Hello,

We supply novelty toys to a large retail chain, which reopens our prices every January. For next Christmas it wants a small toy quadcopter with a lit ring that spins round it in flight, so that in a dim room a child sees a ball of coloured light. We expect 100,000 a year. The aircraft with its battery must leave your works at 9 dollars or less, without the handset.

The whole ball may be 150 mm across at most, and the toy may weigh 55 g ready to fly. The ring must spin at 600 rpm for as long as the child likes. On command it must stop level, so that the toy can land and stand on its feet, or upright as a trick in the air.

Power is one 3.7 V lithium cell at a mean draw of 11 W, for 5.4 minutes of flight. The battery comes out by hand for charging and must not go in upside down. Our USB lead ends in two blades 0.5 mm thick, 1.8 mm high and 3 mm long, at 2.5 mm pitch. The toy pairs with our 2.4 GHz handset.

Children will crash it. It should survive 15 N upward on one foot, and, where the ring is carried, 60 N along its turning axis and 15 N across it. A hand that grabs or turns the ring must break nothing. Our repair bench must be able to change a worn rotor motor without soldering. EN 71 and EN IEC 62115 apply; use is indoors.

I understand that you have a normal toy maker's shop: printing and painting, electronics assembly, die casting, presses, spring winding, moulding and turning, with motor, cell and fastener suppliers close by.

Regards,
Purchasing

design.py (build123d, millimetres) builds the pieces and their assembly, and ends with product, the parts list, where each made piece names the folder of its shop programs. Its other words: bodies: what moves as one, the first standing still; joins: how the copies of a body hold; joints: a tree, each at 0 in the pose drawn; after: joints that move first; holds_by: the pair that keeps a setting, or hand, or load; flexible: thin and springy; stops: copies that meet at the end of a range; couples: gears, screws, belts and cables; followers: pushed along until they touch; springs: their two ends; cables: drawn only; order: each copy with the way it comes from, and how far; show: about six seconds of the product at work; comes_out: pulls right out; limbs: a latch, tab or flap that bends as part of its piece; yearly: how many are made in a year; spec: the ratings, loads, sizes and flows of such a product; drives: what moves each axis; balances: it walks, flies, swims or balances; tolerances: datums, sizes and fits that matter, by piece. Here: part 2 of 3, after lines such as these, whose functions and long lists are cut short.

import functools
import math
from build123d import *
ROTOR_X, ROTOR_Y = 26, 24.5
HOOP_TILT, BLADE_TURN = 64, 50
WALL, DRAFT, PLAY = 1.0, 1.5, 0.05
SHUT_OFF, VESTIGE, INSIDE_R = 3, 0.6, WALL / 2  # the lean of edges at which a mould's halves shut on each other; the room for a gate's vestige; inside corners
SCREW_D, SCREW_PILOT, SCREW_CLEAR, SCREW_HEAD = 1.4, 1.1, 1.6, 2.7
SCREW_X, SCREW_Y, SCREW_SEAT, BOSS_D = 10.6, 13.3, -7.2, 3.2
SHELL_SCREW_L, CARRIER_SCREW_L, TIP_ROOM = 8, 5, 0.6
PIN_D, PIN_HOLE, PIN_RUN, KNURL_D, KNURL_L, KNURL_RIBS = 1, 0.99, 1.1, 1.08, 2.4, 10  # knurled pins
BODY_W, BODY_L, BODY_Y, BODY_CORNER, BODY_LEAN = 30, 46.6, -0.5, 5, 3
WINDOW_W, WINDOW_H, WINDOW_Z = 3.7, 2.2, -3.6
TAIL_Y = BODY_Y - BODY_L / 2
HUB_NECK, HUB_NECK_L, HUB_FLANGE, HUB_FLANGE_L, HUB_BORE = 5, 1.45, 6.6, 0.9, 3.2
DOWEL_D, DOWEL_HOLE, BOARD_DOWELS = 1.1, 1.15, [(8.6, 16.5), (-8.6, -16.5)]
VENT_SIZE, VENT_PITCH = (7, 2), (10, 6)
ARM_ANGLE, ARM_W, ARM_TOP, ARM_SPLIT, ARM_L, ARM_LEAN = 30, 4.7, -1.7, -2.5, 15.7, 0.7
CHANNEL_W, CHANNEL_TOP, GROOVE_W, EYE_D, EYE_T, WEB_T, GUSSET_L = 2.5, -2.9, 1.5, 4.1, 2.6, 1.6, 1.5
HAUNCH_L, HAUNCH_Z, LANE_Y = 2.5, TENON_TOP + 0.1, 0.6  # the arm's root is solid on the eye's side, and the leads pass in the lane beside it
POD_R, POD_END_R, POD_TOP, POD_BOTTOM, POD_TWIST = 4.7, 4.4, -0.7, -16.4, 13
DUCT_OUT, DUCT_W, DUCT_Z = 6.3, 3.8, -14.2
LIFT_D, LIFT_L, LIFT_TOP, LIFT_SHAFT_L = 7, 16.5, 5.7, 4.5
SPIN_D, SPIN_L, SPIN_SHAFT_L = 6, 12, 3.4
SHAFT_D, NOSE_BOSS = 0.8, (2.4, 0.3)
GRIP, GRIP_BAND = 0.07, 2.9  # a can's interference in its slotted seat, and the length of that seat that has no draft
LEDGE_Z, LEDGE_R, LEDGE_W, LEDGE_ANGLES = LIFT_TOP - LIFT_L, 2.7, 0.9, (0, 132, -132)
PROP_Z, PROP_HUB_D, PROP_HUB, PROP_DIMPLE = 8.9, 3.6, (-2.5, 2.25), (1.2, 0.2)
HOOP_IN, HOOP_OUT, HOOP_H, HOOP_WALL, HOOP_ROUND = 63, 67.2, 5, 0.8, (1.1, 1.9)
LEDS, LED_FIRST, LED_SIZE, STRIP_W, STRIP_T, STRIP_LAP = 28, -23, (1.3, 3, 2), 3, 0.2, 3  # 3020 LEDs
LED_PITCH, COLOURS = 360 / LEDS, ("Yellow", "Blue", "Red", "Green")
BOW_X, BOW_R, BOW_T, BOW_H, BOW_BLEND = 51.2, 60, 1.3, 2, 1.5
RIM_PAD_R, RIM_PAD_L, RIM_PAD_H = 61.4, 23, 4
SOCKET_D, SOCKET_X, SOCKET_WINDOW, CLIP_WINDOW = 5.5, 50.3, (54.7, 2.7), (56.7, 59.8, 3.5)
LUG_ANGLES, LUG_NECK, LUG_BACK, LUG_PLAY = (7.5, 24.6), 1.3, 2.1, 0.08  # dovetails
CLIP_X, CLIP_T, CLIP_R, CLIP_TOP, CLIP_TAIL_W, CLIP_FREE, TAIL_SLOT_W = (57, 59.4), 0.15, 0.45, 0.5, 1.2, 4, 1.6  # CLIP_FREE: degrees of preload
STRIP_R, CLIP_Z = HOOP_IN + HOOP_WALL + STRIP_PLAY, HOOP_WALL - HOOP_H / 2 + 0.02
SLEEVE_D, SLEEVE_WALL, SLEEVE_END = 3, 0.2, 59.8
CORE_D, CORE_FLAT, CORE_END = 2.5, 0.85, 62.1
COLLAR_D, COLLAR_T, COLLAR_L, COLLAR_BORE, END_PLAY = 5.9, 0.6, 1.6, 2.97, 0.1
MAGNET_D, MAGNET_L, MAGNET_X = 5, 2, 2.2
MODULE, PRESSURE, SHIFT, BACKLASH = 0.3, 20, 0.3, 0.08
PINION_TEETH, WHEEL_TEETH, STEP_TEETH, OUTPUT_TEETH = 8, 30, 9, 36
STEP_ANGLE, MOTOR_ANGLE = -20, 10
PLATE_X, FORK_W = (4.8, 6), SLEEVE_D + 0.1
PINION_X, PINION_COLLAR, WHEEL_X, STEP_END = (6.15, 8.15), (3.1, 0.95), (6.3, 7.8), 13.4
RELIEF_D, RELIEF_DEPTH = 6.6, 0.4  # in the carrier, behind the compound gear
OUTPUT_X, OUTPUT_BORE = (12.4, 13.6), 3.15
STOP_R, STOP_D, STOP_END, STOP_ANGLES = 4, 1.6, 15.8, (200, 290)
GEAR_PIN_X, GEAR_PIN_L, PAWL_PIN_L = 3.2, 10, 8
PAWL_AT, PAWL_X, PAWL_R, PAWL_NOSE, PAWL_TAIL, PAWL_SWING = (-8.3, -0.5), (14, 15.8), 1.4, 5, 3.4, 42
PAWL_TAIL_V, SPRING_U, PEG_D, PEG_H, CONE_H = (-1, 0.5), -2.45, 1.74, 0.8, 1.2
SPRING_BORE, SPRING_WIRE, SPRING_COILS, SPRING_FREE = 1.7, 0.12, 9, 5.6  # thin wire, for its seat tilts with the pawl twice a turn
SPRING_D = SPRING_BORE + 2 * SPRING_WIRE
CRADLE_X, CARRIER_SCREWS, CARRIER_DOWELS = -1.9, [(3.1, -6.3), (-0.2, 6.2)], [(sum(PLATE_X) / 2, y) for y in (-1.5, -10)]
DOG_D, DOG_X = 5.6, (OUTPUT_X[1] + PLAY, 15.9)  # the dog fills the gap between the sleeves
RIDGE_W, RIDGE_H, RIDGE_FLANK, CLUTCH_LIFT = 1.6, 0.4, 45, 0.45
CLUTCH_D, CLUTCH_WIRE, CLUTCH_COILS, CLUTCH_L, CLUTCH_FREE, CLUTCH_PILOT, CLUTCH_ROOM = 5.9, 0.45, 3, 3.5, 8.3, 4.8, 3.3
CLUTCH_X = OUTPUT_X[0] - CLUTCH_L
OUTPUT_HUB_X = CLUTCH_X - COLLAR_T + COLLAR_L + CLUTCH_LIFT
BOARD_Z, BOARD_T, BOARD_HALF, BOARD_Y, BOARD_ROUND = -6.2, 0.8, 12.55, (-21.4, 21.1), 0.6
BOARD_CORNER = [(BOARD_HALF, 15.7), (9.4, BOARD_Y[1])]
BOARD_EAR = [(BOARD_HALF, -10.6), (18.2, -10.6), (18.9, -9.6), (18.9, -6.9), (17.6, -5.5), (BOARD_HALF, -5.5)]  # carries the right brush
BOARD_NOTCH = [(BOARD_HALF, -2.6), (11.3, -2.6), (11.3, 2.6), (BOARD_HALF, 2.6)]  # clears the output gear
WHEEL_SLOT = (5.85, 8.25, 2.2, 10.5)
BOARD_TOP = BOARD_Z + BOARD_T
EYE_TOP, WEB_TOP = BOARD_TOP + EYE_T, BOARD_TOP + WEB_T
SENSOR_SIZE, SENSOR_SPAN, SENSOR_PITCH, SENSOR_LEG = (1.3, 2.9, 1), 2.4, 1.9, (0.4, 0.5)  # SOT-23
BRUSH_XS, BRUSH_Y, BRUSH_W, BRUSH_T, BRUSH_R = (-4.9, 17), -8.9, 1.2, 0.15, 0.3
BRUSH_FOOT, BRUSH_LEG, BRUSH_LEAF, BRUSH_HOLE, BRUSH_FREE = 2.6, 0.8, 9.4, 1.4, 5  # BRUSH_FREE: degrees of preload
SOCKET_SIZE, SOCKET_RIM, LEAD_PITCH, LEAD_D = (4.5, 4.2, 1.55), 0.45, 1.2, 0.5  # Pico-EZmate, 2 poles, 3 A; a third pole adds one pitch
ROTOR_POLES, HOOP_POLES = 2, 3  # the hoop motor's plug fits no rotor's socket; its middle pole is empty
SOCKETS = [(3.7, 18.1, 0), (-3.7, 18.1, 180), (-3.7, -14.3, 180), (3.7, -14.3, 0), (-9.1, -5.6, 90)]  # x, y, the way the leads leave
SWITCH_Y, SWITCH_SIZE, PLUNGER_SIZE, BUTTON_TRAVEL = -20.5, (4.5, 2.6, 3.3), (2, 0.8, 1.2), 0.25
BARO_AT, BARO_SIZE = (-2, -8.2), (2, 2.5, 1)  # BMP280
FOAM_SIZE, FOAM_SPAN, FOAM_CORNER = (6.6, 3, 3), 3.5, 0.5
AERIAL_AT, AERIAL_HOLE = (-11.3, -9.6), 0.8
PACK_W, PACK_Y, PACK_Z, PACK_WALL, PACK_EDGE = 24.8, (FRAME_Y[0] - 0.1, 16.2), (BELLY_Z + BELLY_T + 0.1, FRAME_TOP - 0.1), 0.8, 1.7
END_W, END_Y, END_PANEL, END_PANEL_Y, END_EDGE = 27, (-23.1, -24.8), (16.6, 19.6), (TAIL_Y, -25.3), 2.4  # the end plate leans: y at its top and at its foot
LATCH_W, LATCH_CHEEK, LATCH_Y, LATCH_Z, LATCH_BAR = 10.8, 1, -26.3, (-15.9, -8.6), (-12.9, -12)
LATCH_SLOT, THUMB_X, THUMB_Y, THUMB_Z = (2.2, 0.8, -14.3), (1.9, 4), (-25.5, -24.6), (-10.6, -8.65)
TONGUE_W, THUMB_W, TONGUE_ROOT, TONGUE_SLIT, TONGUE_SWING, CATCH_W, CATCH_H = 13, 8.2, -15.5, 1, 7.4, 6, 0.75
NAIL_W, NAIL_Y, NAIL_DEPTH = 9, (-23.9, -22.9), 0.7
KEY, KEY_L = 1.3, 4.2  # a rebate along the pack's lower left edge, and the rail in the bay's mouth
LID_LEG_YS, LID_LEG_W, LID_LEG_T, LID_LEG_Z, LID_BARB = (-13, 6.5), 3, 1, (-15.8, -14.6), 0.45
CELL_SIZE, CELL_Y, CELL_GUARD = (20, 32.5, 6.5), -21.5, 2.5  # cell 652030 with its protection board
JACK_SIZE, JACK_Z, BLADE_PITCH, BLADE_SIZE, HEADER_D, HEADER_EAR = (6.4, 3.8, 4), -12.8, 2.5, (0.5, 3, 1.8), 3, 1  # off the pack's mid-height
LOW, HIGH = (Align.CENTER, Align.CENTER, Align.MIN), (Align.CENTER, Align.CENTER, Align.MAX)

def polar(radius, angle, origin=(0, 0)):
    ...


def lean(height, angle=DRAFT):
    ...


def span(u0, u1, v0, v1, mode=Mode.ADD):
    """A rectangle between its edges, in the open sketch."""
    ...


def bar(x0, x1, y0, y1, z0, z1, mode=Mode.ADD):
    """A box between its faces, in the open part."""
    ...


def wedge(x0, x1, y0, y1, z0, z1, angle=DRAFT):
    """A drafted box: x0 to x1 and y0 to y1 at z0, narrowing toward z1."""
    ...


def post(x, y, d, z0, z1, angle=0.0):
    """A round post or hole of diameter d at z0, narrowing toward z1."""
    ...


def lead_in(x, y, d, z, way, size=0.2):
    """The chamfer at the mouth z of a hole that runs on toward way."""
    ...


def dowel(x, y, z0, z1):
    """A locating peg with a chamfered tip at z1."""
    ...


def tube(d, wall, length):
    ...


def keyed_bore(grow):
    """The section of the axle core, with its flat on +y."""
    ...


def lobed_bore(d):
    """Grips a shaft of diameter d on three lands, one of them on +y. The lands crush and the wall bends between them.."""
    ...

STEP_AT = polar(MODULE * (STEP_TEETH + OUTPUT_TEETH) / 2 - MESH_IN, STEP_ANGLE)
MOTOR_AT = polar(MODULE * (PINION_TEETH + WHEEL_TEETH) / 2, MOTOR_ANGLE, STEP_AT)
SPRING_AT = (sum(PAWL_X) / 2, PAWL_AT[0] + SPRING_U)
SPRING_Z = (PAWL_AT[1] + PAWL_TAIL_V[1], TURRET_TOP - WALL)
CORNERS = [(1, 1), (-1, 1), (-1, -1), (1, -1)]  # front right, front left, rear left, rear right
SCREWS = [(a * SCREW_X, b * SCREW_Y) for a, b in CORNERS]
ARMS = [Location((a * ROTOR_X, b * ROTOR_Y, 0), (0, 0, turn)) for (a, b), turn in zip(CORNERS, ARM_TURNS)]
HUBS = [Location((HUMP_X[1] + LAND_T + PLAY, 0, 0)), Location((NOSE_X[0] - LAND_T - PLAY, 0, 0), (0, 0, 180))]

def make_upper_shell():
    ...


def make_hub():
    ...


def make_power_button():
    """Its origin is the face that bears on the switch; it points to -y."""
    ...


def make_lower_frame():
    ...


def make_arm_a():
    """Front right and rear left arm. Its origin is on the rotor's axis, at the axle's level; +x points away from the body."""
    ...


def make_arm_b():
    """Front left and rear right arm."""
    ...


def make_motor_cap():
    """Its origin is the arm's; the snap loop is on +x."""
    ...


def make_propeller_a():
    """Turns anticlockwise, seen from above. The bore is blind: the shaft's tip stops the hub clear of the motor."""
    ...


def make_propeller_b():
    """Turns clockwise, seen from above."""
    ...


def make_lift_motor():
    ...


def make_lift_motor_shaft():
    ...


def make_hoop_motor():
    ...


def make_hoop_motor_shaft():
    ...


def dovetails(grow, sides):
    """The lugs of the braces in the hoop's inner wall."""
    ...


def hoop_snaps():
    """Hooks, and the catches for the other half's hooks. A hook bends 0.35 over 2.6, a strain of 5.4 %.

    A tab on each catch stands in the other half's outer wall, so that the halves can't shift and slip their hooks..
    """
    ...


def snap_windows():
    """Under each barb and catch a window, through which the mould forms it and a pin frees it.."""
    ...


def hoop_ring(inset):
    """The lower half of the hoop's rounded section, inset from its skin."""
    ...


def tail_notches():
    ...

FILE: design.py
@functools.cache
def make_hoop_half():
    """A channel open to +z; the second half is the same piece turned over, and snaps on."""
    with BuildPart() as half:
        add(hoop_ring(0))
        add(hoop_ring(HOOP_WALL), mode=Mode.SUBTRACT)
        add(snap_windows(), mode=Mode.SUBTRACT)
        add(hoop_snaps())
        extrude(dovetails(LUG_PLAY, (0, 180)), BOW_H / 2 + PLAY, dir=(0, 0, -1), mode=Mode.SUBTRACT)
        add(tail_notches(), mode=Mode.SUBTRACT)  # ways for the two clips' tails
    return half.part


def socket_bore():
    """The seat in which the sleeve is bonded, and the keyed hole for the core's end."""
    with BuildPart() as bore:
        with BuildSketch(Plane.XY):
            radius = SLEEVE_D / 2 + PLAY
            mouth = radius + lean(SLEEVE_END - SOCKET_X, 0.6)
            Polygon((SOCKET_X, 0), (SLEEVE_END, 0), (SLEEVE_END, radius), (SOCKET_X + 0.4, mouth), (SOCKET_X, mouth + 0.3), align=None)
        revolve(axis=Axis.X)
        extrude(Plane.YZ.offset(SLEEVE_END) * keyed_bore(PLAY), CORE_END + 2 * PLAY - SLEEVE_END, dir=(1, 0, 0))
    return bore.part


@functools.cache
def make_brace():
    """Bow, rim pad and rod socket, on +x of the hoop's centre."""
    rim, flank = HOOP_IN - 0.02, math.sqrt(SOCKET_D ** 2 - BOW_H ** 2) / 2 - PLAY
    with BuildPart() as brace:
        with BuildSketch() as bow:
            with Locations((BOW_X + BOW_R, 0)):
                Circle(BOW_R + BOW_T / 2)
                Circle(BOW_R - BOW_T / 2, mode=Mode.SUBTRACT)
            Circle(rim, mode=Mode.INTERSECT)
            span(BOW_X, SOCKET_WINDOW[0], -flank, flank)
            fillet([v for v in bow.vertices() if abs(abs(v.Y) - flank) < 0.01 and v.X < BOW_X + BOW_T], BOW_BLEND)
            add(dovetails(0, (0,)))
        extrude(amount=BOW_H / 2, both=True)
        with BuildSketch():
            Circle(rim)
            Circle(RIM_PAD_R, mode=Mode.SUBTRACT)
            span(0, HOOP_OUT, -RIM_PAD_L / 2, RIM_PAD_L / 2, Mode.INTERSECT)
        extrude(amount=RIM_PAD_H / 2, both=True)
        with BuildSketch(Plane.YZ.offset(SOCKET_X)):
            Circle(SOCKET_D / 2)
        extrude(amount=rim - 0.3 - SOCKET_X)
        add(socket_bore(), mode=Mode.SUBTRACT)
        (start, narrow), (x0, x1, wide) = SOCKET_WINDOW, CLIP_WINDOW
        bar(start, x0, -narrow / 2, narrow / 2, 0.3, SOCKET_D, Mode.SUBTRACT)
        bar(x0, x1, -SOCKET_D, SOCKET_D, -SOCKET_D, SOCKET_D, Mode.SUBTRACT)
        for side in (-1, 1):  # the window's sides are flat straps
            bar(x0, x1, side * wide / 2, side * (SOCKET_D / 2 + PLAY), -SOCKET_D / 4, SOCKET_D / 4)
        bar(x0, HOOP_OUT, -TAIL_SLOT_W / 2, TAIL_SLOT_W / 2, -SOCKET_D, -0.8, Mode.SUBTRACT)  # way for the clip's tail
    return brace.part


def make_led_strip():
    """A quarter of the ring, with its first LED on +x. Its far end laps over the next strip's solder pads."""
    back, quarter = STRIP_R, 360 / len(COLOURS)
    lap = math.degrees(STRIP_LAP / back)
    with BuildPart() as led:
        with Locations((back + STRIP_T - 0.05, 0, 0)):
            Box(*LED_SIZE, align=(Align.MIN, Align.CENTER, Align.CENTER))
        chamfer(led.faces().sort_by(Axis.X)[-1].edges(), 0.3)
    with BuildPart() as strip:
        for start, arc, radius in ((-LED_PITCH / 2, quarter, back), (quarter - LED_PITCH / 2 - lap / 3, 4 * lap / 3, back + STRIP_T)):
            with BuildSketch(Plane.XZ.rotated((0, 0, start))):
                span(radius, radius + STRIP_T, -STRIP_W / 2, STRIP_W / 2)
            revolve(axis=Axis.Z, revolution_arc=arc)
        with PolarLocations(0, LEDS // len(COLOURS), 0, quarter):
            add(led.part)
    return strip.part


@functools.cache
def make_strip_clip():
    """Its tab is soldered to the strip's back before the ring goes into the hoop."""
    jaw, base, top = SLEEVE_D / 2 + CLIP_T / 2, CLIP_Z + CLIP_T / 2, CLIP_TOP
    with BuildPart() as clip:
        with BuildSketch(Plane.YZ.offset(CLIP_X[0])):
            with BuildLine() as jaws:
                FilletPolyline((-jaw, top), (-jaw, base), (jaw, base), (jaw, top), radius=CLIP_R + CLIP_T / 2)
            trace(jaws.line, CLIP_T)
        extrude(amount=CLIP_X[1] - CLIP_X[0], dir=(1, 0, 0))
        with BuildSketch(Plane.XZ):
            with BuildLine() as tail:
                FilletPolyline((CLIP_X[1], base), (STRIP_R - CLIP_T / 2, base), (STRIP_R - CLIP_T / 2, top), radius=CLIP_R + CLIP_T / 2)
            trace(tail.line, CLIP_T)
        extrude(amount=CLIP_TAIL_W / 2, both=True)
    return clip.part


@functools.cache
def make_axle_core():
    """Pultruded glass-fibre rod: it carries the axle across the gap between the sleeves, and insulates them. Its flat keys dog and braces.."""
    with BuildPart() as core:
        extrude(Plane.YZ * keyed_bore(0), CORE_END, both=True)
        for end in (0, -1):
            chamfer(core.faces().sort_by(Axis.X)[end].edges(), 0.25)
    return core.part


def make_long_sleeve():
    return tube(SLEEVE_D, SLEEVE_WALL, SLEEVE_END + DOG_X[0])


def make_short_sleeve():
    return tube(SLEEVE_D, SLEEVE_WALL, SLEEVE_END - DOG_X[1])


@functools.cache
def make_collar():
    """Pressed on a sleeve. One stands inside each hub and passes a side knock to the body."""
    with BuildPart() as collar:
        Cylinder(COLLAR_D / 2, COLLAR_T, align=LOW)
        Cylinder(CLUTCH_PILOT / 2, COLLAR_L, align=LOW)
        chamfer(collar.faces().sort_by(Axis.Z)[-1].edges(), 0.2)
        add(post(0, 0, COLLAR_BORE, 0, COLLAR_L), mode=Mode.SUBTRACT)
        add(lead_in(0, 0, COLLAR_BORE, COLLAR_L, -1), mode=Mode.SUBTRACT)
    return collar.part


def make_sensor_magnet():
    """Magnetised across its diameter.."""
    return tube(MAGNET_D, (MAGNET_D - SLEEVE_D - PLAY) / 2, MAGNET_L)


# ---------------------------------------------------------------- hoop drive

def teeth(count):
    """An involute spur gear with a tooth on +x; pinions are shifted out, wheels in."""
    shift, angle = (SHIFT if count < 17 else -SHIFT), math.radians(PRESSURE)
    pitch = MODULE * count / 2
    base, root, tip = pitch * math.cos(angle), pitch - MODULE * (1.25 - shift), pitch + MODULE * min(1 + shift, 1.15)
    involute = lambda a: math.tan(a) - a
    half = lambda r: math.degrees((math.pi / 2 + 2 * shift * math.tan(angle) - BACKLASH / MODULE / 2) / count + involute(angle) - involute(math.acos(min(base / r, 1))))
    start = max(base, root)
    with BuildSketch() as gear:
        with BuildLine():
            for k in range(count):
                at = 360 * k / count
                for side in (-1, 1):
                    ThreePointArc(*[polar(r, at + side * half(r)) for r in (start, (start + tip) / 2, tip)])
                    if start > root:
                        Line(polar(root, at + side * half(root)), polar(start, at + side * half(start)))
                Line(polar(tip, at - half(tip)), polar(tip, at + half(tip)))
                Line(polar(root, at + half(root)), polar(root, at + 360 / count - half(root)))
        make_face()
    return gear.sketch


def meshed(turn, count, toward, other):
    """The turn of a gear of other teeth that lies toward that angle from one of count teeth."""
    return toward + 180 - (0.5 - (toward - turn) * count / 360) * 360 / other


@functools.cache
def make_motor_pinion():
    length = PINION_X[1] - PINION_X[0]
    with BuildPart() as pinion:
        extrude(teeth(PINION_TEETH), length, dir=(0, 0, 1))
        add(post(0, 0, PINION_COLLAR[0], 0, -PINION_COLLAR[1]))
        extrude(lobed_bore(SHAFT_D), length, both=True, mode=Mode.SUBTRACT)
        add(lead_in(0, 0, SHAFT_D, -PINION_COLLAR[1], 1, 0.15), mode=Mode.SUBTRACT)
    return pinion.part


@functools.cache
def make_compound_gear():
    """Its origin is the wheel's face toward the carrier."""
    length = STEP_END - WHEEL_X[0]
    with BuildPart() as gear:
        extrude(teeth(WHEEL_TEETH), WHEEL_X[1] - WHEEL_X[0], dir=(0, 0, 1))
        extrude(teeth(STEP_TEETH), length, dir=(0, 0, 1))
        add(post(0, 0, 2 * PAWL_R, 0, PLATE_X[1] + 0.1 - WHEEL_X[0]))  # thrust boss
        add(post(0, 0, PIN_RUN, -1, length), mode=Mode.SUBTRACT)
        add(lead_in(0, 0, PIN_RUN, PLATE_X[1] + 0.1 - WHEEL_X[0], 1), mode=Mode.SUBTRACT)
    return gear.part


def ridge(z, height):
    """The clutch's ridge: it stands on z and runs across the axis, along x."""
    foot, crest = RIDGE_W / 2, RIDGE_W / 2 - lean(height, RIDGE_FLANK)
    with BuildPart() as body:
        with BuildSketch(Plane.YZ):
            Polygon((-foot, z), (foot, z), (crest, z + height), (-crest, z + height), align=None)
        extrude(amount=DOG_D, both=True)
    return body.part


@functools.cache
def make_output_gear():
    """Its origin is the face of the teeth toward the carrier. It turns and slides on the long sleeve; only its ridges drive the hoop."""
    face, hub = OUTPUT_X[1] - OUTPUT_X[0], OUTPUT_HUB_X - OUTPUT_X[0]
    with BuildPart() as gear:
        add(ridge(face, RIDGE_H))
        Cylinder(DOG_D / 2, face + RIDGE_H, align=LOW, mode=Mode.INTERSECT)
        extrude(teeth(OUTPUT_TEETH), face, dir=(0, 0, 1))
        add(post(0, 0, CLUTCH_PILOT, 0, hub))
        chamfer(gear.faces().sort_by(Axis.Z)[0].edges(), 0.15)
        for angle in STOP_ANGLES:  # one parks the hoop level, the other upright
            add(post(*polar(STOP_R, angle), STOP_D, 0, STOP_END - OUTPUT_X[0]))
        add(post(0, 0, OUTPUT_BORE, hub, face + RIDGE_H), mode=Mode.SUBTRACT)
        add(lead_in(0, 0, OUTPUT_BORE, hub, 1, 0.15), mode=Mode.SUBTRACT)
    return gear.part


@functools.cache
def make_clutch_dog():
    """Keyed on the core's flat, and shut in by the two sleeves. Its origin is the grooved face."""
    length = DOG_X[1] - DOG_X[0]
    with BuildPart() as dog:
        Cylinder(DOG_D / 2, length, align=LOW)
        add(ridge(OUTPUT_X[1] - DOG_X[0], RIDGE_H + 0.1), mode=Mode.SUBTRACT)
        with BuildSketch():
            add(lobed_bore(CORE_D))
            span(-CORE_D, CORE_D, CORE_FLAT, CORE_D, Mode.SUBTRACT)
        extrude(amount=length, mode=Mode.SUBTRACT)
    return dog.part


def make_clutch_spring():
    return tube(CLUTCH_D, CLUTCH_WIRE, CLUTCH_L)


@functools.cache
def make_pawl():
    """Its origin is on the pivot, in its middle plane; the nose points to +x."""
    under = STOP_R * math.sin(math.radians(STOP_ANGLES[0])) + STOP_D / 2 - PAWL_AT[1]
    with BuildPart() as pawl:
        with BuildSketch():
            Circle(PAWL_R)
            Polygon((0, -PAWL_R + 0.3), (PAWL_NOSE - 1.5, under), (PAWL_NOSE, under), (PAWL_NOSE, under + 0.9), (0, PAWL_R - 0.1), align=None)
            span(-PAWL_TAIL, 0, *PAWL_TAIL_V)
            Circle(PIN_RUN / 2, mode=Mode.SUBTRACT)
        extrude(amount=(PAWL_X[1] - PAWL_X[0]) / 2, both=True)
        with Locations(Location((SPRING_U, PAWL_TAIL_V[1], 0), (-90, 0, 0))):
            Cone(PEG_D / 2, PEG_D / 2 - 0.2, PEG_H, align=LOW)  # its root grips the spring's end coil
    return pawl.part


def make_pawl_spring():
    return tube(SPRING_D, SPRING_WIRE, SPRING_Z[1] - SPRING_Z[0])


def carrier_pilots():
    """The holes for the two screws that come up through the board."""
    up = lambda x, y: Plane((y, BOARD_TOP, x), z_dir=(0, 1, 0))
    depth = CARRIER_SCREW_L - BOARD_T + TIP_ROOM
    return [up(x, y) * (post(0, 0, SCREW_PILOT, 0, depth) + lead_in(0, 0, SCREW_PILOT, 0, 1)) for x, y in CARRIER_SCREWS]


@functools.cache
def make_gear_carrier():
    """Built along the axle: its x is the body's y, its y the body's z, its z the body's x."""
    cradle, boss_top = SPIN_D / 2 + 1.1, BOARD_TOP + CARRIER_SCREW_L + 0.7
    ledge_top = PAWL_AT[1] + PAWL_TAIL_V[0]
    ledge = (PAWL_AT[0] - 2.7, PAWL_AT[0] - PAWL_R - 0.2, ledge_top - 2, ledge_top)
    with BuildPart() as carrier:
        with BuildSketch(Plane.XY.offset(PLATE_X[0])):
            span(ledge[0], MOTOR_AT[0], BOARD_TOP, PAWL_AT[1] + PAWL_R + 0.3)
            with Locations(MOTOR_AT):
                Circle(cradle)
            Circle(FORK_W / 2, mode=Mode.SUBTRACT)
            Polygon((-FORK_W / 2, 0), (FORK_W / 2, 0), (FORK_W / 2 + 0.3, FORK_W), (-FORK_W / 2 - 0.3, FORK_W), align=None, mode=Mode.SUBTRACT)
        extrude(amount=PLATE_X[1] - PLATE_X[0], dir=(0, 0, 1))
        add(post(*MOTOR_AT, 2 * cradle, PLATE_X[0], CRADLE_X, 0.6))
        for x, y in CARRIER_SCREWS:  # screw blocks; the front one also holds the gear pin
            add(wedge(y - BOSS_D / 2, y + BOSS_D / 2 + (1 if y > 0 else 0), BOARD_TOP - 1, boss_top, PLATE_X[0], x - BOSS_D / 2, 0.6))
        bar(-BODY_L, BODY_L, BOARD_TOP - 2, BOARD_TOP, -BODY_W, BODY_W, Mode.SUBTRACT)
        for x, y in CARRIER_DOWELS:
            add(Plane((y, BOARD_TOP, x), z_dir=(0, -1, 0)) * dowel(0, 0, 0, BOARD_T))
        add(post(*PAWL_AT, 2 * PAWL_R + 0.2, PLATE_X[1], PAWL_X[0] - 0.1, 0.6))
        add(wedge(ledge[0], PAWL_AT[0], ledge[2] - 0.1, ledge[3] + 0.09, PLATE_X[1], PAWL_X[0] - 0.1, 0.6))
        bar(ledge[0] + 0.1, ledge[1], ledge[2], ledge[3], PAWL_X[0] - 0.1, PAWL_X[1] - 0.1)  # the pawl's tail rests here
        extrude(Pos(*MOTOR_AT, PLATE_X[0]) * lobed_bore(SPIN_D), GRIP_BAND, dir=(0, 0, -1), mode=Mode.SUBTRACT)
        add(post(*MOTOR_AT, SPIN_D + 2 * PLAY, PLATE_X[0] - GRIP_BAND, CRADLE_X, -0.6), mode=Mode.SUBTRACT)
        add(lead_in(*MOTOR_AT, SPIN_D + 2 * PLAY, CRADLE_X, 1), mode=Mode.SUBTRACT)
        add(post(*MOTOR_AT, MODULE * (PINION_TEETH + 4), *PLATE_X), mode=Mode.SUBTRACT)
        with BuildSketch(Plane.XY.offset(PLATE_X[1])), Locations(STEP_AT):  # the vestige of the compound gear's gate runs in this ring
            Circle(RELIEF_D / 2)
            Circle(PAWL_R, mode=Mode.SUBTRACT)
        extrude(amount=-RELIEF_DEPTH, mode=Mode.SUBTRACT)
        for at, mouth, floor in ((STEP_AT, PLATE_X[1], GEAR_PIN_X), (PAWL_AT, PAWL_X[0] - 0.1, PAWL_X[1] - PAWL_PIN_L)):
            add(post(*at, PIN_HOLE, mouth, floor), mode=Mode.SUBTRACT)
            add(lead_in(*at, PIN_HOLE, mouth, -1), mode=Mode.SUBTRACT)
        add(carrier_pilots(), mode=Mode.SUBTRACT)
    return carrier.part


def knurled_pin(length):
    """The straight knurl lies at the end that is pressed in, on z = 0."""
    rib = (KNURL_D - PIN_D) * math.sqrt(2)
    with BuildPart() as pin:
        Cylinder(PIN_D / 2, length, align=LOW)
        chamfer(pin.edges().filter_by(GeomType.CIRCLE), 0.1)
        with BuildSketch(Plane.XY.offset(0.3)), PolarLocations(PIN_D - KNURL_D / 2, KNURL_RIBS, 180 / KNURL_RIBS):
            Rectangle(rib, rib, rotation=45)
        extrude(amount=KNURL_L)
    return pin.part


def make_gear_pin():
    return knurled_pin(GEAR_PIN_L)


def make_pawl_pin():
    return knurled_pin(PAWL_PIN_L)


def tapping_screw(length):
    with BuildPart() as screw:
        with BuildSketch(Plane.XZ) as section:
            Polygon((0, -length), (0.15, -length), (SCREW_D / 2, 1.1 - length), (SCREW_D / 2, 0), (SCREW_HEAD / 2, 0), (SCREW_HEAD / 2, 1.15), (0, 1.15), align=None)
            fillet(section.vertices().group_by(Axis.Y)[-1].sort_by(Axis.X)[-1], 0.5)
        revolve(axis=Axis.Z)
        with BuildSketch(Plane.XY.offset(0.45)):
            Rectangle(1.4, 0.35)
            Rectangle(0.35, 1.4)
        extrude(amount=1, mode=Mode.SUBTRACT)
    return screw.part


def make_shell_screw():
    return tapping_screw(SHELL_SCREW_L)


def make_carrier_screw():
    return tapping_screw(CARRIER_SCREW_L)


# ---------------------------------------------------------------- electrics

BOARD_OUTLINE = [(-BOARD_CORNER[1][0], BOARD_Y[0]), (BOARD_CORNER[1][0], BOARD_Y[0]), (BOARD_HALF, -BOARD_CORNER[0][1]), *BOARD_EAR, *BOARD_NOTCH, *BOARD_CORNER,
                 *[(-x, y) for x, y in BOARD_CORNER[::-1]], (-BOARD_HALF, -BOARD_CORNER[0][1])]


@functools.cache
def make_main_board():
    with BuildPart() as board:
        with BuildSketch() as plan:
            Polygon(*BOARD_OUTLINE, align=None)
            span(*WHEEL_SLOT, Mode.SUBTRACT)
            fillet(plan.vertices(), BOARD_ROUND)
            for places, d in ((SCREWS + CARRIER_SCREWS, SCREW_CLEAR), (BOARD_DOWELS + CARRIER_DOWELS, DOWEL_HOLE), ([AERIAL_AT], AERIAL_HOLE), ([(x, BRUSH_Y) for x in BRUSH_XS], BRUSH_HOLE)):
                with Locations(*places):
                    Circle(d / 2, mode=Mode.SUBTRACT)
        extrude(amount=BOARD_T)
    return board.part


def brush_angle():
    """The leaf's slope, at which it presses on the sleeve from below."""
    y, z = -(BRUSH_Y + BRUSH_T / 2 + BRUSH_R + BRUSH_FOOT), -(BOARD_TOP + BRUSH_T + BRUSH_R)
    return math.degrees(math.atan2(z, y) - math.asin((SLEEVE_D / 2 - BRUSH_R) / math.hypot(y, z)))


@functools.cache
def make_brush():
    """Leg, foot and leaf. Its origin is on the board's top, in the leg; the leaf runs along +x."""
    angle, mid = brush_angle(), BRUSH_R + BRUSH_T / 2
    with BuildPart() as brush:
        with BuildSketch(Plane.XZ):
            with BuildLine() as path:
                Line((0, -BRUSH_R - BRUSH_LEG), (0, -BRUSH_R))
                RadiusArc((0, -BRUSH_R), (mid, BRUSH_T / 2), mid)
                Line((mid, BRUSH_T / 2), (mid + BRUSH_FOOT, BRUSH_T / 2))
                knee = JernArc((mid + BRUSH_FOOT, BRUSH_T / 2), (1, 0), mid, angle)
                PolarLine(knee @ 1, BRUSH_LEAF, angle)
            trace(path.line, BRUSH_T)
        extrude(amount=BRUSH_W / 2, both=True)
    return brush.part


def make_angle_sensor():
    """Linear Hall sensor; it lies on the board under the magnet, and touches nothing that turns."""
    width, height = SENSOR_LEG
    with BuildPart() as chip:
        with Locations((0, 0, 0.1)):
            Box(*SENSOR_SIZE, align=LOW)
        for side, y in ((1, -SENSOR_PITCH / 2), (1, SENSOR_PITCH / 2), (-1, 0)):
            bar(side * SENSOR_SIZE[0] / 2, side * SENSOR_SPAN / 2, y - width / 2, y + width / 2, 0, height)
    return chip.part


def socket_size(poles):
    length, width, height = SOCKET_SIZE
    return length, width + (poles - 2) * LEAD_PITCH, height


def plug_body(poles, grow):
    (length, width, height), neck = socket_size(poles), poles * LEAD_PITCH / 2
    with BuildPart() as body:
        bar(SOCKET_RIM - length / 2 - grow, length / 2 - SOCKET_RIM + grow, SOCKET_RIM - width / 2 - grow, width / 2 - SOCKET_RIM + grow, 0.3, height)
        bar(0, length / 2 + grow, -neck - grow, neck + grow, 0.3, height)  # the narrow lead end keys it
    return body.part


def board_socket(poles):
    """The plug is pressed in from above; its leads leave toward +x."""
    with BuildPart() as socket:
        Box(*socket_size(poles), align=LOW)
        add(plug_body(poles, 0), mode=Mode.SUBTRACT)
    return socket.part


def crimp_plug(poles):
    with BuildPart() as plug:
        add(plug_body(poles, 0.02))
        bar(-1, 1, -0.2, 0.2, SOCKET_SIZE[2] - 0.2, SOCKET_SIZE[2], Mode.SUBTRACT)
    return plug.part


def make_motor_socket():
    return board_socket(ROTOR_POLES)


def make_motor_plug():
    return crimp_plug(ROTOR_POLES)


def make_hoop_motor_socket():
    return board_socket(HOOP_POLES)


def make_hoop_motor_plug():
    return crimp_plug(HOOP_POLES)


def plunger_body(grow, inside):
    width, length, height = PLUNGER_SIZE
    with BuildPart() as body:
        bar(-width / 2 - grow, width / 2 + grow, -length, inside, -height / 2 - grow, height / 2 + grow)
    return body.part


def make_power_switch():
    """Side-push tactile switch; its origin is the plunger's middle, on the case's face."""
    width, depth, height = SWITCH_SIZE
    with BuildPart() as case:
        bar(-width / 2, width / 2, 0, depth, BOARD_TOP - WINDOW_Z, BOARD_TOP - WINDOW_Z + height)
        add(plunger_body(0.03, 1 + BUTTON_TRAVEL), mode=Mode.SUBTRACT)
    return case.part


def make_power_switch_plunger():
    return plunger_body(0, 1)


def make_barometer():
    with BuildPart() as chip:
        Box(*BARO_SIZE, align=LOW)
        add(post(0.4, 0.6, 0.3, BARO_SIZE[2], 0.6), mode=Mode.SUBTRACT)
    return chip.part


FOAM_OUTLINE = [(-FOAM_SIZE[0] / 2, 0), (-FOAM_SPAN / 2, 0), (-FOAM_SPAN / 2, BARO_SIZE[2]), (FOAM_SPAN / 2, BARO_SIZE[2]), (FOAM_SPAN / 2, 0),
                (FOAM_SIZE[0] / 2, 0), (FOAM_SIZE[0] / 2, FOAM_SIZE[1]), (-FOAM_SIZE[0] / 2, FOAM_SIZE[1])]


def make_barometer_foam():
    """An open-cell bridge that keeps draughts and light from the sensor. Only its feet are glued, so the vent stays dry. Built along the axle."""
    with BuildPart() as foam:
        with BuildSketch() as bridge:
            Polygon(*FOAM_OUTLINE, align=None)
            fillet([v for v in bridge.vertices() if v.Y > 0], FOAM_CORNER)
        extrude(amount=FOAM_SIZE[2], dir=(0, 0, 1))
    return foam.part


def header_blades(grow):
    thick, length, height = BLADE_SIZE
    with BuildPart() as blades:
        with Locations(*[(side * BLADE_PITCH / 2, -length / 2, 0) for side in (-1, 1)]):
            Box(thick + 2 * grow, length + 2 * grow, height + 2 * grow)
    return blades.part


def make_battery_header():
    """Hangs under the board; its origin lies between the roots of the two blades."""
    with BuildPart() as header:
        bar(-JACK_SIZE[0] / 2, JACK_SIZE[0] / 2, 0, HEADER_D, -JACK_SIZE[2] / 2, BOARD_Z - JACK_Z)
        bar(-JACK_SIZE[0] / 2 - HEADER_EAR, JACK_SIZE[0] / 2 + HEADER_EAR, HEADER_D - HEADER_EAR, HEADER_D, -JACK_SIZE[2] / 2, JACK_SIZE[2] / 2)
        add(header_blades(0))
    return header.part


def make_battery_socket():
    """Its origin is the middle of its mating face."""
    width, depth, height = JACK_SIZE
    with BuildPart() as jack:
        bar(-width / 2, width / 2, -depth, -PACK_WALL - 2 * PLAY, -height / 2, height / 2)
        bar(WALL - width / 2, width / 2 - WALL, -depth, 0, -height / 2, height / 2)
        add(header_blades(0.01), mode=Mode.SUBTRACT)
    return jack.part


def make_cell():
    """It lies on z = 0, with its rear end on y = 0."""
    width, length, thick = CELL_SIZE
    with BuildPart() as cell:
        bar(-width / 2, width / 2, 0, length - CELL_GUARD, 0, thick)
        fillet(cell.edges().filter_by(Axis.Y), 0.3 * thick)
        fillet(cell.faces().sort_by(Axis.Y)[0].edges(), 0.12 * thick)
    return cell.part


def make_cell_protection():
    width, length, thick = CELL_SIZE
    with BuildPart() as guard:
        bar(0.75 - width / 2, width / 2 - 0.75, length - CELL_GUARD, length, 0.2 * thick, 0.8 * thick)
        fillet(guard.faces().sort_by(Axis.Y)[-1].edges(), 0.5)
    return guard.part

# ---------------------------------------------------------------- battery pack

PACK_FLOOR, LID_Z = PACK_Z[0] + PACK_WALL, PACK_Z[1] - WALL  # a tenth of its thickness is left over the cell, for its tolerance and swelling
PACK_ROOM = (PACK_W / 2 - PACK_WALL, END_Y[0] + PACK_WALL + 0.1, PACK_Y[1] - PACK_WALL)  # half width, rear, front


def tray_room():
    """The tray's hollow, and its notches for the socket and the latch."""
    half, rear, front = PACK_ROOM
    sill = JACK_Z - JACK_SIZE[2] / 2
    neck = JACK_SIZE[0] / 2 - WALL + PLAY + lean(PACK_Z[1] - sill, SHUT_OFF)
    with BuildPart() as hollow:
        add(wedge(-half, half, rear, front, PACK_Z[1], PACK_FLOOR, 0.6))
        fillet(hollow.faces().sort_by(Axis.Z)[0].edges().filter_by(Axis.Y), PACK_EDGE - PACK_WALL)
        bar(-PACK_W, KEY + PACK_WALL - PACK_W / 2, rear, front, PACK_FLOOR, PACK_FLOOR + KEY, Mode.SUBTRACT)
        add(wedge(1 - END_PANEL[0] / 2, END_PANEL[0] / 2 - 1, END_PANEL_Y[0] + PACK_WALL, rear + 0.5, PACK_Z[1], PACK_FLOOR + NAIL_DEPTH, 0.6))
    return [hollow.part,
            wedge(-neck, neck, front - 0.5, PACK_Y[1] + 0.5, PACK_Z[1], sill, SHUT_OFF),
            wedge(LATCH_CHEEK - LATCH_W / 2, LATCH_W / 2 - LATCH_CHEEK, LATCH_Y, rear, PACK_Z[1], LID_Z - 1.4, 0.6)]


def leg_windows():
    """Slots for the lid's barbs."""
    half = LID_LEG_W / 2 + 0.25
    return [wedge(side * (PACK_W / 2 - KEY - 0.05), side * PACK_W, y - half, y + half, PACK_Z[0] - 1, LID_LEG_Z[1] + PLAY, 0.6) for side in (-1, 1) for y in LID_LEG_YS]


def nail_groove():
    """Under the pack's end: a nail in it and the thumb on the latch draw the pack out.."""
    return wedge(-NAIL_W / 2, NAIL_W / 2, *NAIL_Y, PACK_Z[0] - 0.1, PACK_Z[0] + NAIL_DEPTH)


def end_plate(ys, widths, corner):
    """A leaning slab of the pack's end: ys and widths at its top and at its foot."""
    with BuildPart() as plate:
        with BuildSketch(Plane.YZ) as side:
            Polygon((ys[1], PACK_Z[0]), (PACK_Y[0] - 0.1, PACK_Z[0]), (PACK_Y[0], PACK_Z[1]), (ys[0], PACK_Z[1]), align=None)
            fillet(side.vertices().sort_by(Axis.X)[0], END_EDGE * 0.7)
        extrude(amount=END_W, both=True)
        with BuildSketch(Plane.XZ) as outline:
            Polygon((-widths[1] / 2, PACK_Z[0]), (widths[1] / 2, PACK_Z[0]), (widths[0] / 2, PACK_Z[1]), (-widths[0] / 2, PACK_Z[1]), align=None)
            if corner:
                fillet(outline.vertices().group_by(Axis.Y)[0], corner)
        extrude(amount=-LATCH_Y, mode=Mode.INTERSECT)
    return plate.part


@functools.cache
def make_battery_tray():
    half, rear, front = PACK_ROOM
    root = END_PANEL_Y[0] + 0.2
    with BuildPart() as tray:
        add(wedge(-PACK_W / 2, PACK_W / 2, PACK_Y[0] - 0.5, PACK_Y[1], PACK_Z[1], PACK_Z[0], 0.6))
        fillet(tray.faces().sort_by(Axis.Z)[0].edges().filter_by(Axis.Y), PACK_EDGE)
        fillet(tray.faces().sort_by(Axis.Y)[-1].edges().sort_by(Axis.Z)[:-1], 0.7)  # leads the pack into its bay
        add(end_plate(END_Y, (END_W, END_W - 0.4), END_EDGE))
        add(end_plate(END_PANEL_Y, END_PANEL[::-1], 0))
        for x in (-LATCH_W / 2, LATCH_W / 2 - LATCH_CHEEK):  # cheeks that guard the latch
            with BuildSketch(Plane.YZ.offset(x)):
                Polygon((root, PACK_Z[1]), (TAIL_Y - 0.2, PACK_Z[1]), (TAIL_Y - 0.3, LATCH_Z[1]), (THUMB_Y[0], LATCH_Z[1]), (LATCH_Y, LATCH_Z[1] - 2), (LATCH_Y, LATCH_Z[0] + 0.5),
                        (LATCH_Y + 0.5, LATCH_Z[0]), (root, LATCH_Z[0]), align=None)
            extrude(amount=LATCH_CHEEK, dir=(1, 0, 0))
        bar(-LATCH_W / 2, LATCH_W / 2, LATCH_Y, root, *LATCH_BAR)  # pull bar
        bar(-LATCH_W / 2 + 2 * LATCH_CHEEK, LATCH_W / 2 - 2 * LATCH_CHEEK, LATCH_Y + 0.7, root, LATCH_Z[0], LATCH_BAR[0])
        width, high, z = LATCH_SLOT
        bar(-width / 2, width / 2, LATCH_Y, END_PANEL_Y[0] - 0.6, z - high / 2, z + high / 2, Mode.SUBTRACT)
        for room in tray_room():
            add(room, mode=Mode.SUBTRACT)
        for side in (-1, 1):  # ribs that centre the cell, carry the lid and hold the socket
            for y in (CELL_Y + 3, CELL_Y + 13, CELL_Y + 23):
                add(wedge(side * (CELL_SIZE[0] / 2 + 0.25), side * (half + 0.1), y - 0.45, y + 0.45, PACK_FLOOR - 0.1, LID_Z, 0.6))
            add(wedge(side * (END_PANEL[0] / 2), side * (END_PANEL[0] / 2 + 0.9), rear - 0.2, CELL_Y - 0.2, PACK_FLOOR, LID_Z, 0.6))
            add(wedge(side * (JACK_SIZE[0] / 2 + 3), side * (JACK_SIZE[0] / 2 + 3.9), CELL_Y + CELL_SIZE[1] + 0.3, front + 0.2, PACK_FLOOR, LID_Z, 0.6))
            back = PACK_Y[1] - JACK_SIZE[1] - PLAY
            add(wedge(side * (JACK_SIZE[0] / 2 - WALL), side * (JACK_SIZE[0] / 2 + 3.4), back - 0.9, back, PACK_FLOOR, JACK_Z + 1, 0.6))
        bar(-PACK_W, KEY - PACK_W / 2, *PACK_Y, PACK_Z[0], PACK_Z[0] + KEY, Mode.SUBTRACT)
        add([*leg_windows(), nail_groove()], mode=Mode.SUBTRACT)
    return tray.part


def leg_taper(x0, x1, y, low):
    """The width of the lid's leg at y, which narrows from its root down to low."""
    half = LID_LEG_W / 2 + lean(LID_Z - LID_LEG_Z[1], SHUT_OFF)
    return wedge(x0, x1, y - half, y + half, LID_Z, low, SHUT_OFF)


def lid_leg(side, y):
    """A snap leg with its barb.."""
    (end, barb), edge = LID_LEG_Z, PACK_ROOM[0] - PLAY
    inner, slant = edge - LID_LEG_T, lean(LID_Z - barb, 1)
    outline = [(inner - 2 * slant, LID_Z), (edge, LID_Z), (edge - slant, barb), (edge - slant + LID_BARB, barb), (edge - slant + LID_BARB, barb - 0.25), (edge - 0.2, end), (inner - slant, end)]
    with BuildPart() as leg:
        with BuildSketch(Plane.XZ.offset(-y)):
            Polygon(*[(side * x, z) for x, z in outline][::-side], align=None)
        extrude(amount=LID_LEG_W, both=True)
        add(leg_taper(-PACK_W, PACK_W, y, end), mode=Mode.INTERSECT)
    return leg.part


@functools.cache
def make_battery_lid():
    """Vented lid that snaps into the tray. Its tongue is the latch, whose catch stands behind the shell's tail."""
    half, rear, front = PACK_ROOM
    catch_y, edge = TAIL_Y + WALL + 0.1, half - PLAY
    with BuildPart() as lid:
        with BuildSketch(Plane.XY.offset(LID_Z)):
            span(-edge, edge, rear + PLAY, front - PLAY)
            span(-TONGUE_W / 2 - TONGUE_SLIT, TONGUE_W / 2 + TONGUE_SLIT, rear - 1, TONGUE_ROOT, Mode.SUBTRACT)
            span(-TONGUE_W / 2, TONGUE_W / 2, rear + PLAY, TONGUE_ROOT)
            span(-THUMB_W / 2, THUMB_W / 2, THUMB_Y[1], TONGUE_ROOT)
            with GridLocations(*VENT_PITCH, 2, 3):
                SlotOverall(VENT_SIZE[0] - 2, VENT_SIZE[1], mode=Mode.SUBTRACT)
        extrude(amount=WALL)
        rib = CELL_SIZE[0] / 2
        for side in (-1, 1):
            bar(side * THUMB_X[0], side * THUMB_X[1], *THUMB_Y, *THUMB_Z)  # stands proud, for the thumbnail to pull on
            bar(side * (rib - LID_LEG_T), side * rib, LID_LEG_YS[0] + LID_LEG_W, LID_LEG_YS[1] - LID_LEG_W, PACK_FLOOR + CELL_SIZE[2], LID_Z)  # over the cell's round edge, which doesn't swell
            add([lid_leg(side, y) for y in LID_LEG_YS])
        with BuildSketch(Plane.YZ):
            Polygon((catch_y, PACK_Z[1]), (catch_y + 2, PACK_Z[1]), (catch_y + 0.4, PACK_Z[1] + CATCH_H), (catch_y, PACK_Z[1] + CATCH_H), align=None)
        extrude(amount=CATCH_W / 2, both=True)
        neck = JACK_SIZE[0] / 2 - WALL
        bar(-neck, neck, front - 1, PACK_Y[1] - VESTIGE, JACK_Z + JACK_SIZE[2] / 2, PACK_Z[1])  # holds the socket down; it ends short, for the gate lies on it
    return lid.part


# ---------------------------------------------------------------- assembly

HOVER = polar(HOOP_OUT - HOOP_ROUND[1], HOOP_TILT)[1] + polar(HOOP_H / 2 - HOOP_ROUND[1], HOOP_TILT)[0] + HOOP_ROUND[1]
BODY = Location((0, 0, HOVER))
HOOP = BODY * Rot(HOOP_TILT, 0, 0)
STEP_TURN = meshed(HOOP_TILT, OUTPUT_TEETH, STEP_ANGLE, STEP_TEETH)
PINION_TURN = meshed(STEP_TURN, WHEEL_TEETH, MOTOR_ANGLE, PINION_TEETH)
PODS = [BODY * place for place in ARMS]
ROTORS = [BODY * Location((a * ROTOR_X, b * ROTOR_Y, PROP_Z), (0, 0, BLADE_TURN)) for a, b in CORNERS]
PLUGS = [BODY * Location((x, y, BOARD_TOP), (0, 0, turn)) for x, y, turn in SOCKETS]
THRUST = Pos(-HUB_NECK_L - HUB_FLANGE_L - END_PLAY, 0, 0) * Rot(0, -90, 0)  # a collar's place, seen from its hub
STRIPS = [HOOP * Rot(0, 0, LED_FIRST + k * 360 / len(COLOURS)) for k in range(len(COLOURS))]


def along_axle(x, at=(0, 0), turn=0):
    """The place of a piece whose z lies along the axle, at x; at is its (y, z)."""
    return BODY * Pos(x, *at) * Plane.YZ.location * Rot(0, 0, turn)


if __name__ == "__main__":
    can, shaft, strip = make_lift_motor(), make_lift_motor_shaft(), make_led_strip()
    socket, plug, shell_screw, carrier_screw = make_motor_socket(), make_motor_plug(), make_shell_screw(), make_carrier_screw()
    assembly = Compound(children=[
        BODY * make_lower_frame(),  # Lower frame-1
        BODY * make_upper_shell(),  # Upper shell-1
        *[BODY * place * make_hub() for place in HUBS],  # Hub
        *[place * make_arm_a() for place in PODS[0::2]],  # Arm A
        *[place * make_arm_b() for place in PODS[1::2]],  # Arm B
        *[place * Rot(0, 0, a * b * POD_TWIST) * make_motor_cap() for place, (a, b) in zip(PODS, CORNERS)],  # Motor cap
        *[place * Pos(0, 0, LIFT_TOP) * can for place in PODS[0::2]],  # Lift motor A
        *[place * Pos(0, 0, LIFT_TOP) * can for place in PODS[1::2]],  # Lift motor B
        *[place * Pos(0, 0, LIFT_TOP) * shaft for place in PODS[0::2]],  # Lift motor shaft A
        *[place * Pos(0, 0, LIFT_TOP) * shaft for place in PODS[1::2]],  # Lift motor shaft B
        *[place * make_propeller_a() for place in ROTORS[0::2]],  # Propeller A
        *[place * make_propeller_b() for place in ROTORS[1::2]],  # Propeller B
        *[HOOP * Rot(turn, 0, 0) * make_hoop_half() for turn in (0, 180)],  # Hoop half
        *[HOOP * Rot(0, 0, turn) * make_brace() for turn in (0, 180)],  # Brace
        STRIPS[0] * strip,  # Yellow LED strip-1
        STRIPS[1] * strip,  # Blue LED strip-1
        STRIPS[2] * strip,  # Red LED strip-1
        STRIPS[3] * strip,  # Green LED strip-1
        *[HOOP * Rot(0, 0, turn) * make_strip_clip() for turn in (0, 180)],  # Strip clip
        HOOP * make_axle_core(),  # Axle core-1
        along_axle(-SLEEVE_END) * make_long_sleeve(),  # Long sleeve-1
        along_axle(DOG_X[1]) * make_short_sleeve(),  # Short sleeve-1
        *[place * make_collar() for place in (*[BODY * hub * THRUST for hub in HUBS], along_axle(CLUTCH_X - COLLAR_T))],  # Collar
        along_axle(CLUTCH_X) * make_clutch_spring(),  # Clutch spring-1
        along_axle(DOG_X[0], turn=HOOP_TILT) * make_clutch_dog(),  # Clutch dog-1
        along_axle(OUTPUT_X[0], turn=HOOP_TILT) * make_output_gear(),  # Output gear-1
        along_axle(WHEEL_X[0], STEP_AT, STEP_TURN) * make_compound_gear(),  # Compound gear-1
        along_axle(PINION_X[0], MOTOR_AT, PINION_TURN) * make_motor_pinion(),  # Motor pinion-1
        along_axle(PLATE_X[0], MOTOR_AT) * make_hoop_motor(),  # Hoop motor-1
        along_axle(PLATE_X[0], MOTOR_AT) * make_hoop_motor_shaft(),  # Hoop motor shaft-1
        along_axle(0) * make_gear_carrier(),  # Gear carrier-1
        along_axle(GEAR_PIN_X, STEP_AT) * make_gear_pin(),  # Gear pin-1
        along_axle(PAWL_X[1] - PAWL_PIN_L, PAWL_AT) * make_pawl_pin(),  # Pawl pin-1
        along_axle(SPRING_AT[0], PAWL_AT) * make_pawl(),  # Pawl-1
        BODY * Pos(*SPRING_AT, SPRING_Z[0]) * make_pawl_spring(),  # Pawl spring-1
        BODY * Pos(MAGNET_X, 0, BOARD_TOP) * make_angle_sensor(),  # Angle sensor-1
        along_axle(MAGNET_X - MAGNET_L / 2) * make_sensor_magnet(),  # Sensor magnet-1
        BODY * Pos(0, 0, BOARD_Z) * make_main_board(),  # Main board-1
        *[BODY * Location((x, BRUSH_Y, BOARD_TOP), (0, 0, 90)) * make_brush() for x in BRUSH_XS],  # Brush
        *[place * socket for place in PLUGS[:4]],  # Motor socket
        *[place * plug for place in PLUGS[:4]],  # Motor plug
        PLUGS[4] * make_hoop_motor_socket(),  # Hoop motor socket-1
        PLUGS[4] * make_hoop_motor_plug(),  # Hoop motor plug-1
        BODY * Pos(0, SWITCH_Y, WINDOW_Z) * make_power_switch(),  # Power switch-1
        BODY * Pos(0, SWITCH_Y, WINDOW_Z) * make_power_switch_plunger(),  # Power switch plunger-1
        BODY * Pos(0, SWITCH_Y - PLUNGER_SIZE[1], WINDOW_Z) * make_power_button(),  # Power button-1
        BODY * Pos(*BARO_AT, BOARD_TOP) * make_barometer(),  # Barometer-1
        along_axle(BARO_AT[0] - FOAM_SIZE[2] / 2, (BARO_AT[1], BOARD_TOP)) * make_barometer_foam(),  # Barometer foam-1
        BODY * Pos(0, PACK_Y[1], JACK_Z) * make_battery_header(),  # Battery header-1
        BODY * make_battery_tray(),  # Battery tray-1
        BODY * make_battery_lid(),  # Battery lid-1
        BODY * Pos(0, CELL_Y, PACK_FLOOR) * make_cell(),  # Cell-1
        BODY * Pos(0, CELL_Y, PACK_FLOOR) * make_cell_protection(),  # Cell protection-1
        BODY * Pos(0, PACK_Y[1], JACK_Z) * make_battery_socket(),  # Battery socket-1
        *[BODY * Location((x, y, SCREW_SEAT), (180, 0, 0)) * shell_screw for x, y in SCREWS],  # Shell screw
        *[BODY * Location((x, y, BOARD_Z), (180, 0, 0)) * carrier_screw for x, y in CARRIER_SCREWS],  # Carrier screw
    ])


def at(x, y, z):
    return [x, y, z + HOVER]


def copies(name, count):
    return [f"{name}-{k + 1}" for k in range(count)]


def cable(body, place, d, finish, *stations):
    """A lead through stations (point, direction), given in the coordinates of place."""
    turn = Location((0, 0, 0), place.orientation)
    spot = lambda move, v: [round(c, 3) for c in (move * Pos(*v)).position]
    return {"d": d, "finish": finish, "through": [[body, spot(place, point), spot(turn, way)] for point, way in stations]}


def rotor_lead(k, side, finish):
    """From under the can, up the duct and along the arm. Its crimped end passes beside the eye and then latches in the plug; arm, motor and plug are changed as one."""
    (a, b), (x, y, _) = CORNERS[k], SOCKETS[k]
    across, duct = side * 0.28, LEAD_D + 0.9 - DUCT_OUT
    inward, roof = (-1, 0, 0), CHANNEL_TOP - LEAD_D
    in_arm = [((duct + 3.6, across, LEDGE_Z), (0, 0, -1)), ((duct + 3.6, across, LEDGE_Z - 1.4), (0, 0, -1)), ((duct + 1.8, across, LEDGE_Z - 3.2), inward),
              ((duct, across, LEDGE_Z - 1.4), (0, 0, 1)), ((duct, across, roof - 2), (0, 0, 1)), ((duct - 2, across, roof), inward),
              *[((reach - ARM_L, across + a * b * LANE_Y, roof), inward) for reach in (HAUNCH_L, 0)]]
    lead = cable("frame", PODS[k], LEAD_D, finish, *in_arm)
    end = (x + a * SOCKET_SIZE[0] / 2, y + a * side * LEAD_PITCH / 2, BOARD_TOP + 0.95)
    past_eye = [((end[0] + a * 2.5, end[1] - 1.1, WEB_TOP + 0.4), (-a, 0.5, -0.15))] if b < 0 else []
    lead["through"] += cable("frame", BODY, LEAD_D, finish, *past_eye, (end, (-a, 0, 0)))["through"]
    return lead


def hoop_motor_lead(side, finish):
    x, y, _ = SOCKETS[4]
    rear, z = PLATE_X[0] - SPIN_L, MOTOR_AT[1] + side * 0.8
    lane = x - side * (HOOP_POLES - 1) * LEAD_PITCH / 2
    return cable("frame", BODY, LEAD_D, finish, ((rear, MOTOR_AT[0] - 1, z), (-1, 0, 0)), ((min(lane, rear - 1.8), MOTOR_AT[0] - 2.8, z - 0.4), (0, -1, -0.4)),
                 *[((lane, v, BOARD_TOP + high), (0, -1, 0)) for v, high in ((SLEEVE_D / 2, 2), (y + SOCKET_SIZE[0] / 2, 0.95))])  # over the bridge and under the axle, to a socket that lies in the open


def cell_lead(side, finish):
    x = side * BLADE_PITCH / 2
    return cable("pack", BODY, 1, finish, ((x, CELL_Y + CELL_SIZE[1], JACK_Z), (0, 1, 0)), ((x, PACK_Y[1] - JACK_SIZE[1], JACK_Z), (0, 1, 0)))


def moulded(folder, material, finish):
    return {"folder": folder, "material": material, "finish": finish}


def bought(name, material, finish, grams):
    return {"bought": name, "material": material, "finish": finish, "grams": grams}


RED, BLACK, WHITE = "#e01a22 plastic", "#1c1c1e plastic", "white plastic"
GLOW = {"Yellow": "#ffd400 plastic", "Blue": "#1e8fff plastic", "Red": "#ff3b30 plastic", "Green": "#7ed63a plastic"}
LIFT_MOTOR = "coreless motor 716, 7 x 16.5, shaft 0.8, 3.7 V, 55000 rpm, 1 ohm, 1.5 A at full load, {}"
HANDS = {"A": "anticlockwise, white and black leads", "B": "clockwise, red and blue leads"}
HOOP_MOTOR = f"coreless motor 6 x 12, shaft 0.8, 3.7 V, 48000 rpm, 0.8 A stalled, {HANDS['A']}"  # its own hand turns the hoop forward
SWITCH = "side-push tactile switch 4.5 x 3.3, 1.6 N, 50 mA"
CELL = "lithium polymer pouch cell 652030, 3.7 V, 300 mAh, 25 C, with thermistor and a protection board that blocks a reversed charger"
PIN = "knurled pin {} x {}, hardened"
STRIP = "flexible LED strip 3 mm, 3.7 V 0.15 W, 7 {} LEDs 3020 with resistors"
ROTOR_NAMES = ["front right rotor", "front left rotor", "rear left rotor", "rear right rotor"]
ARM_COPIES, PROP_COPIES, MOTOR_COPIES, SHAFT_COPIES = ([f"{name} {hand}-{n}" for n in (1, 2) for hand in HANDS] for name in ("Arm", "Propeller", "Lift motor", "Lift motor shaft"))
SOCKET_COPIES, PLUG_COPIES = ([*copies(f"Motor {part}", 4), f"Hoop motor {part}-1"] for part in ("socket", "plug"))
STRIP_COPIES = [f"{colour} LED strip-1" for colour in COLOURS]
LEAD_COLOURS = [("white pvc", "black pvc"), ("red pvc", "blue pvc")]  # plus and minus of hands A and B, which are seen from the shaft's end
RATIO_1, RATIO_2 = WHEEL_TEETH / PINION_TEETH, OUTPUT_TEETH / STEP_TEETH
UP, DOWN, LEFT, RIGHT, FRONT, REAR = [0, 0, 1], [0, 0, -1], [-1, 0, 0], [1, 0, 0], [0, 1, 0], [0, -1, 0]
HOOP_UP, HOOP_DOWN = [0, *polar(1, HOOP_TILT + 90)], [0, *polar(1, HOOP_TILT - 90)]

product = {
    "name": "Toy quadcopter with a spinning LED hoop",
    "yearly": 100000,
    "balances": True,
    "pieces": {
        "Lower frame": moulded("lower_frame", "ABS", RED),
        "Upper shell": moulded("upper_shell", "ABS", RED),
        "Hub": moulded("hub", "acetal (POM)", RED),
        "Arm A": moulded("arm_a", "ABS", RED),
        "Arm B": moulded("arm_b", "ABS", RED),
        "Motor cap": moulded("motor_cap", "PP", RED),
        "Propeller A": moulded("propeller_a", "PA6", BLACK),
        "Propeller B": moulded("propeller_b", "PA6", BLACK),
        "Hoop half": moulded("hoop_half", "PP", "clear"),
        "Brace": moulded("brace", "ABS", RED),
        "Strip clip": {"folder": "strip_clip", "material": "phosphor bronze", "finish": "phosphor bronze", "flexible": True},
        "Long sleeve": {"folder": "long_sleeve", "material": "stainless spring steel 301", "finish": "blackened steel"},
        "Short sleeve": {"folder": "short_sleeve", "material": "stainless spring steel 301", "finish": "blackened steel"},
        "Collar": {"folder": "collar", "material": "aluminium 6061-T6", "finish": "aluminium"},
        "Clutch dog": moulded("clutch_dog", "PA6", BLACK),
        "Clutch spring": {"folder": "clutch_spring", "material": "spring steel", "finish": "steel"},
        "Output gear": moulded("output_gear", "acetal (POM)", WHITE),
        "Compound gear": moulded("compound_gear", "PA6", WHITE),
        "Motor pinion": moulded("motor_pinion", "PA6", WHITE),
        "Gear carrier": moulded("gear_carrier", "ABS", BLACK),
        "Pawl": moulded("pawl", "acetal (POM)", WHITE),
        "Pawl spring": {"folder": "pawl_spring", "material": "stainless steel 304", "finish": "steel"},
        "Main board": {"folder": "main_board", "material": "FR4", "finish": "green"},
        "Brush": {"folder": "brush", "material": "phosphor bronze", "finish": "phosphor bronze", "flexible": True},
        "Power button": moulded("power_button", "ABS", BLACK),
        "Barometer foam": {"folder": "barometer_foam", "material": "foam", "finish": "black foam"},
        "Battery tray": moulded("battery_tray", "PP", RED),
        "Battery lid": moulded("battery_lid", "ABS", RED),
        **{f"Lift motor {hand}": bought(LIFT_MOTOR.format(way), "steel, nickel plated", "nickel", 2.6) for hand, way in HANDS.items()},
        **{f"Lift motor shaft {hand}": bought(LIFT_MOTOR.format(way), "stainless steel", "steel", 0.07) for hand, way in HANDS.items()},
        "Hoop motor": bought(HOOP_MOTOR, "steel, nickel plated", "nickel", 1.33),
        "Hoop motor shaft": bought(HOOP_MOTOR, "stainless steel", "steel", 0.05),
        **{f"{colour} LED strip": bought(STRIP.format(colour.lower()), "copper on polyimide", GLOW[colour], 0.22) for colour in COLOURS},
        "Axle core": bought("pultruded glass-fibre rod 2.5, D-section, cut to length", "glass-fibre epoxy, 800 MPa in bending", WHITE, 1.05),
        "Angle sensor": bought("linear Hall sensor DRV5053, SOT-23, 3 V", "epoxy, tinned legs", BLACK, 0.01),
        "Sensor magnet": bought("ring magnet 5 x 3 x 2, N35, magnetised across", "neodymium, nickel plated", "nickel", 0.19),
        "Motor socket": bought("board socket, 2 poles, 1.2 mm, keyed, 3 A (Pico-EZmate)", "LCP, tinned contacts", WHITE, 0.04),
        "Motor plug": bought("crimp plug, 2 poles, 1.2 mm, keyed, 3 A (Pico-EZmate)", "PBT, tinned contacts", BLACK, 0.03),
        "Hoop motor socket": bought("board socket, 3 poles, 1.2 mm, keyed, 3 A (Pico-EZmate)", "LCP, tinned contacts", WHITE, 0.05),
        "Hoop motor plug": bought("crimp plug, 3 poles, 1.2 mm, keyed, 3 A (Pico-EZmate)", "PBT, tinned contacts", BLACK, 0.04),
        "Power switch": bought(SWITCH, "LCP, tinned steel", "steel", 0.1),
        "Power switch plunger": bought(SWITCH, "LCP", BLACK, 0.01),
        "Barometer": bought("pressure sensor BMP280, 3 V", "metal lid", "steel", 0.01),
        "Battery header": bought("battery blade connector, 2 poles, 2.5 mm, 7 A", "PA6, tinned brass", BLACK, 0.3),
        "Battery socket": bought("battery blade socket, 2 poles, 2.5 mm, 7 A", "PA6, tinned bronze", WHITE, 0.15),
        "Cell": bought(CELL, "foil pouch, lithium polymer", "silver foil", 7.6),
        "Cell protection": bought(CELL, "circuit board under polyimide tape", "yellow tape", 0.4),
        "Gear pin": bought(PIN.format(PIN_D, GEAR_PIN_L), "stainless steel 420", "steel", 0.06),
        "Pawl pin": bought(PIN.format(PIN_D, PAWL_PIN_L), "stainless steel 420", "steel", 0.05),
        "Shell screw": {"bought": f"TAPPING {SCREW_D}x{SHELL_SCREW_L}"},
        "Carrier screw": {"bought": f"TAPPING {SCREW_D}x{CARRIER_SCREW_L}"},
    },
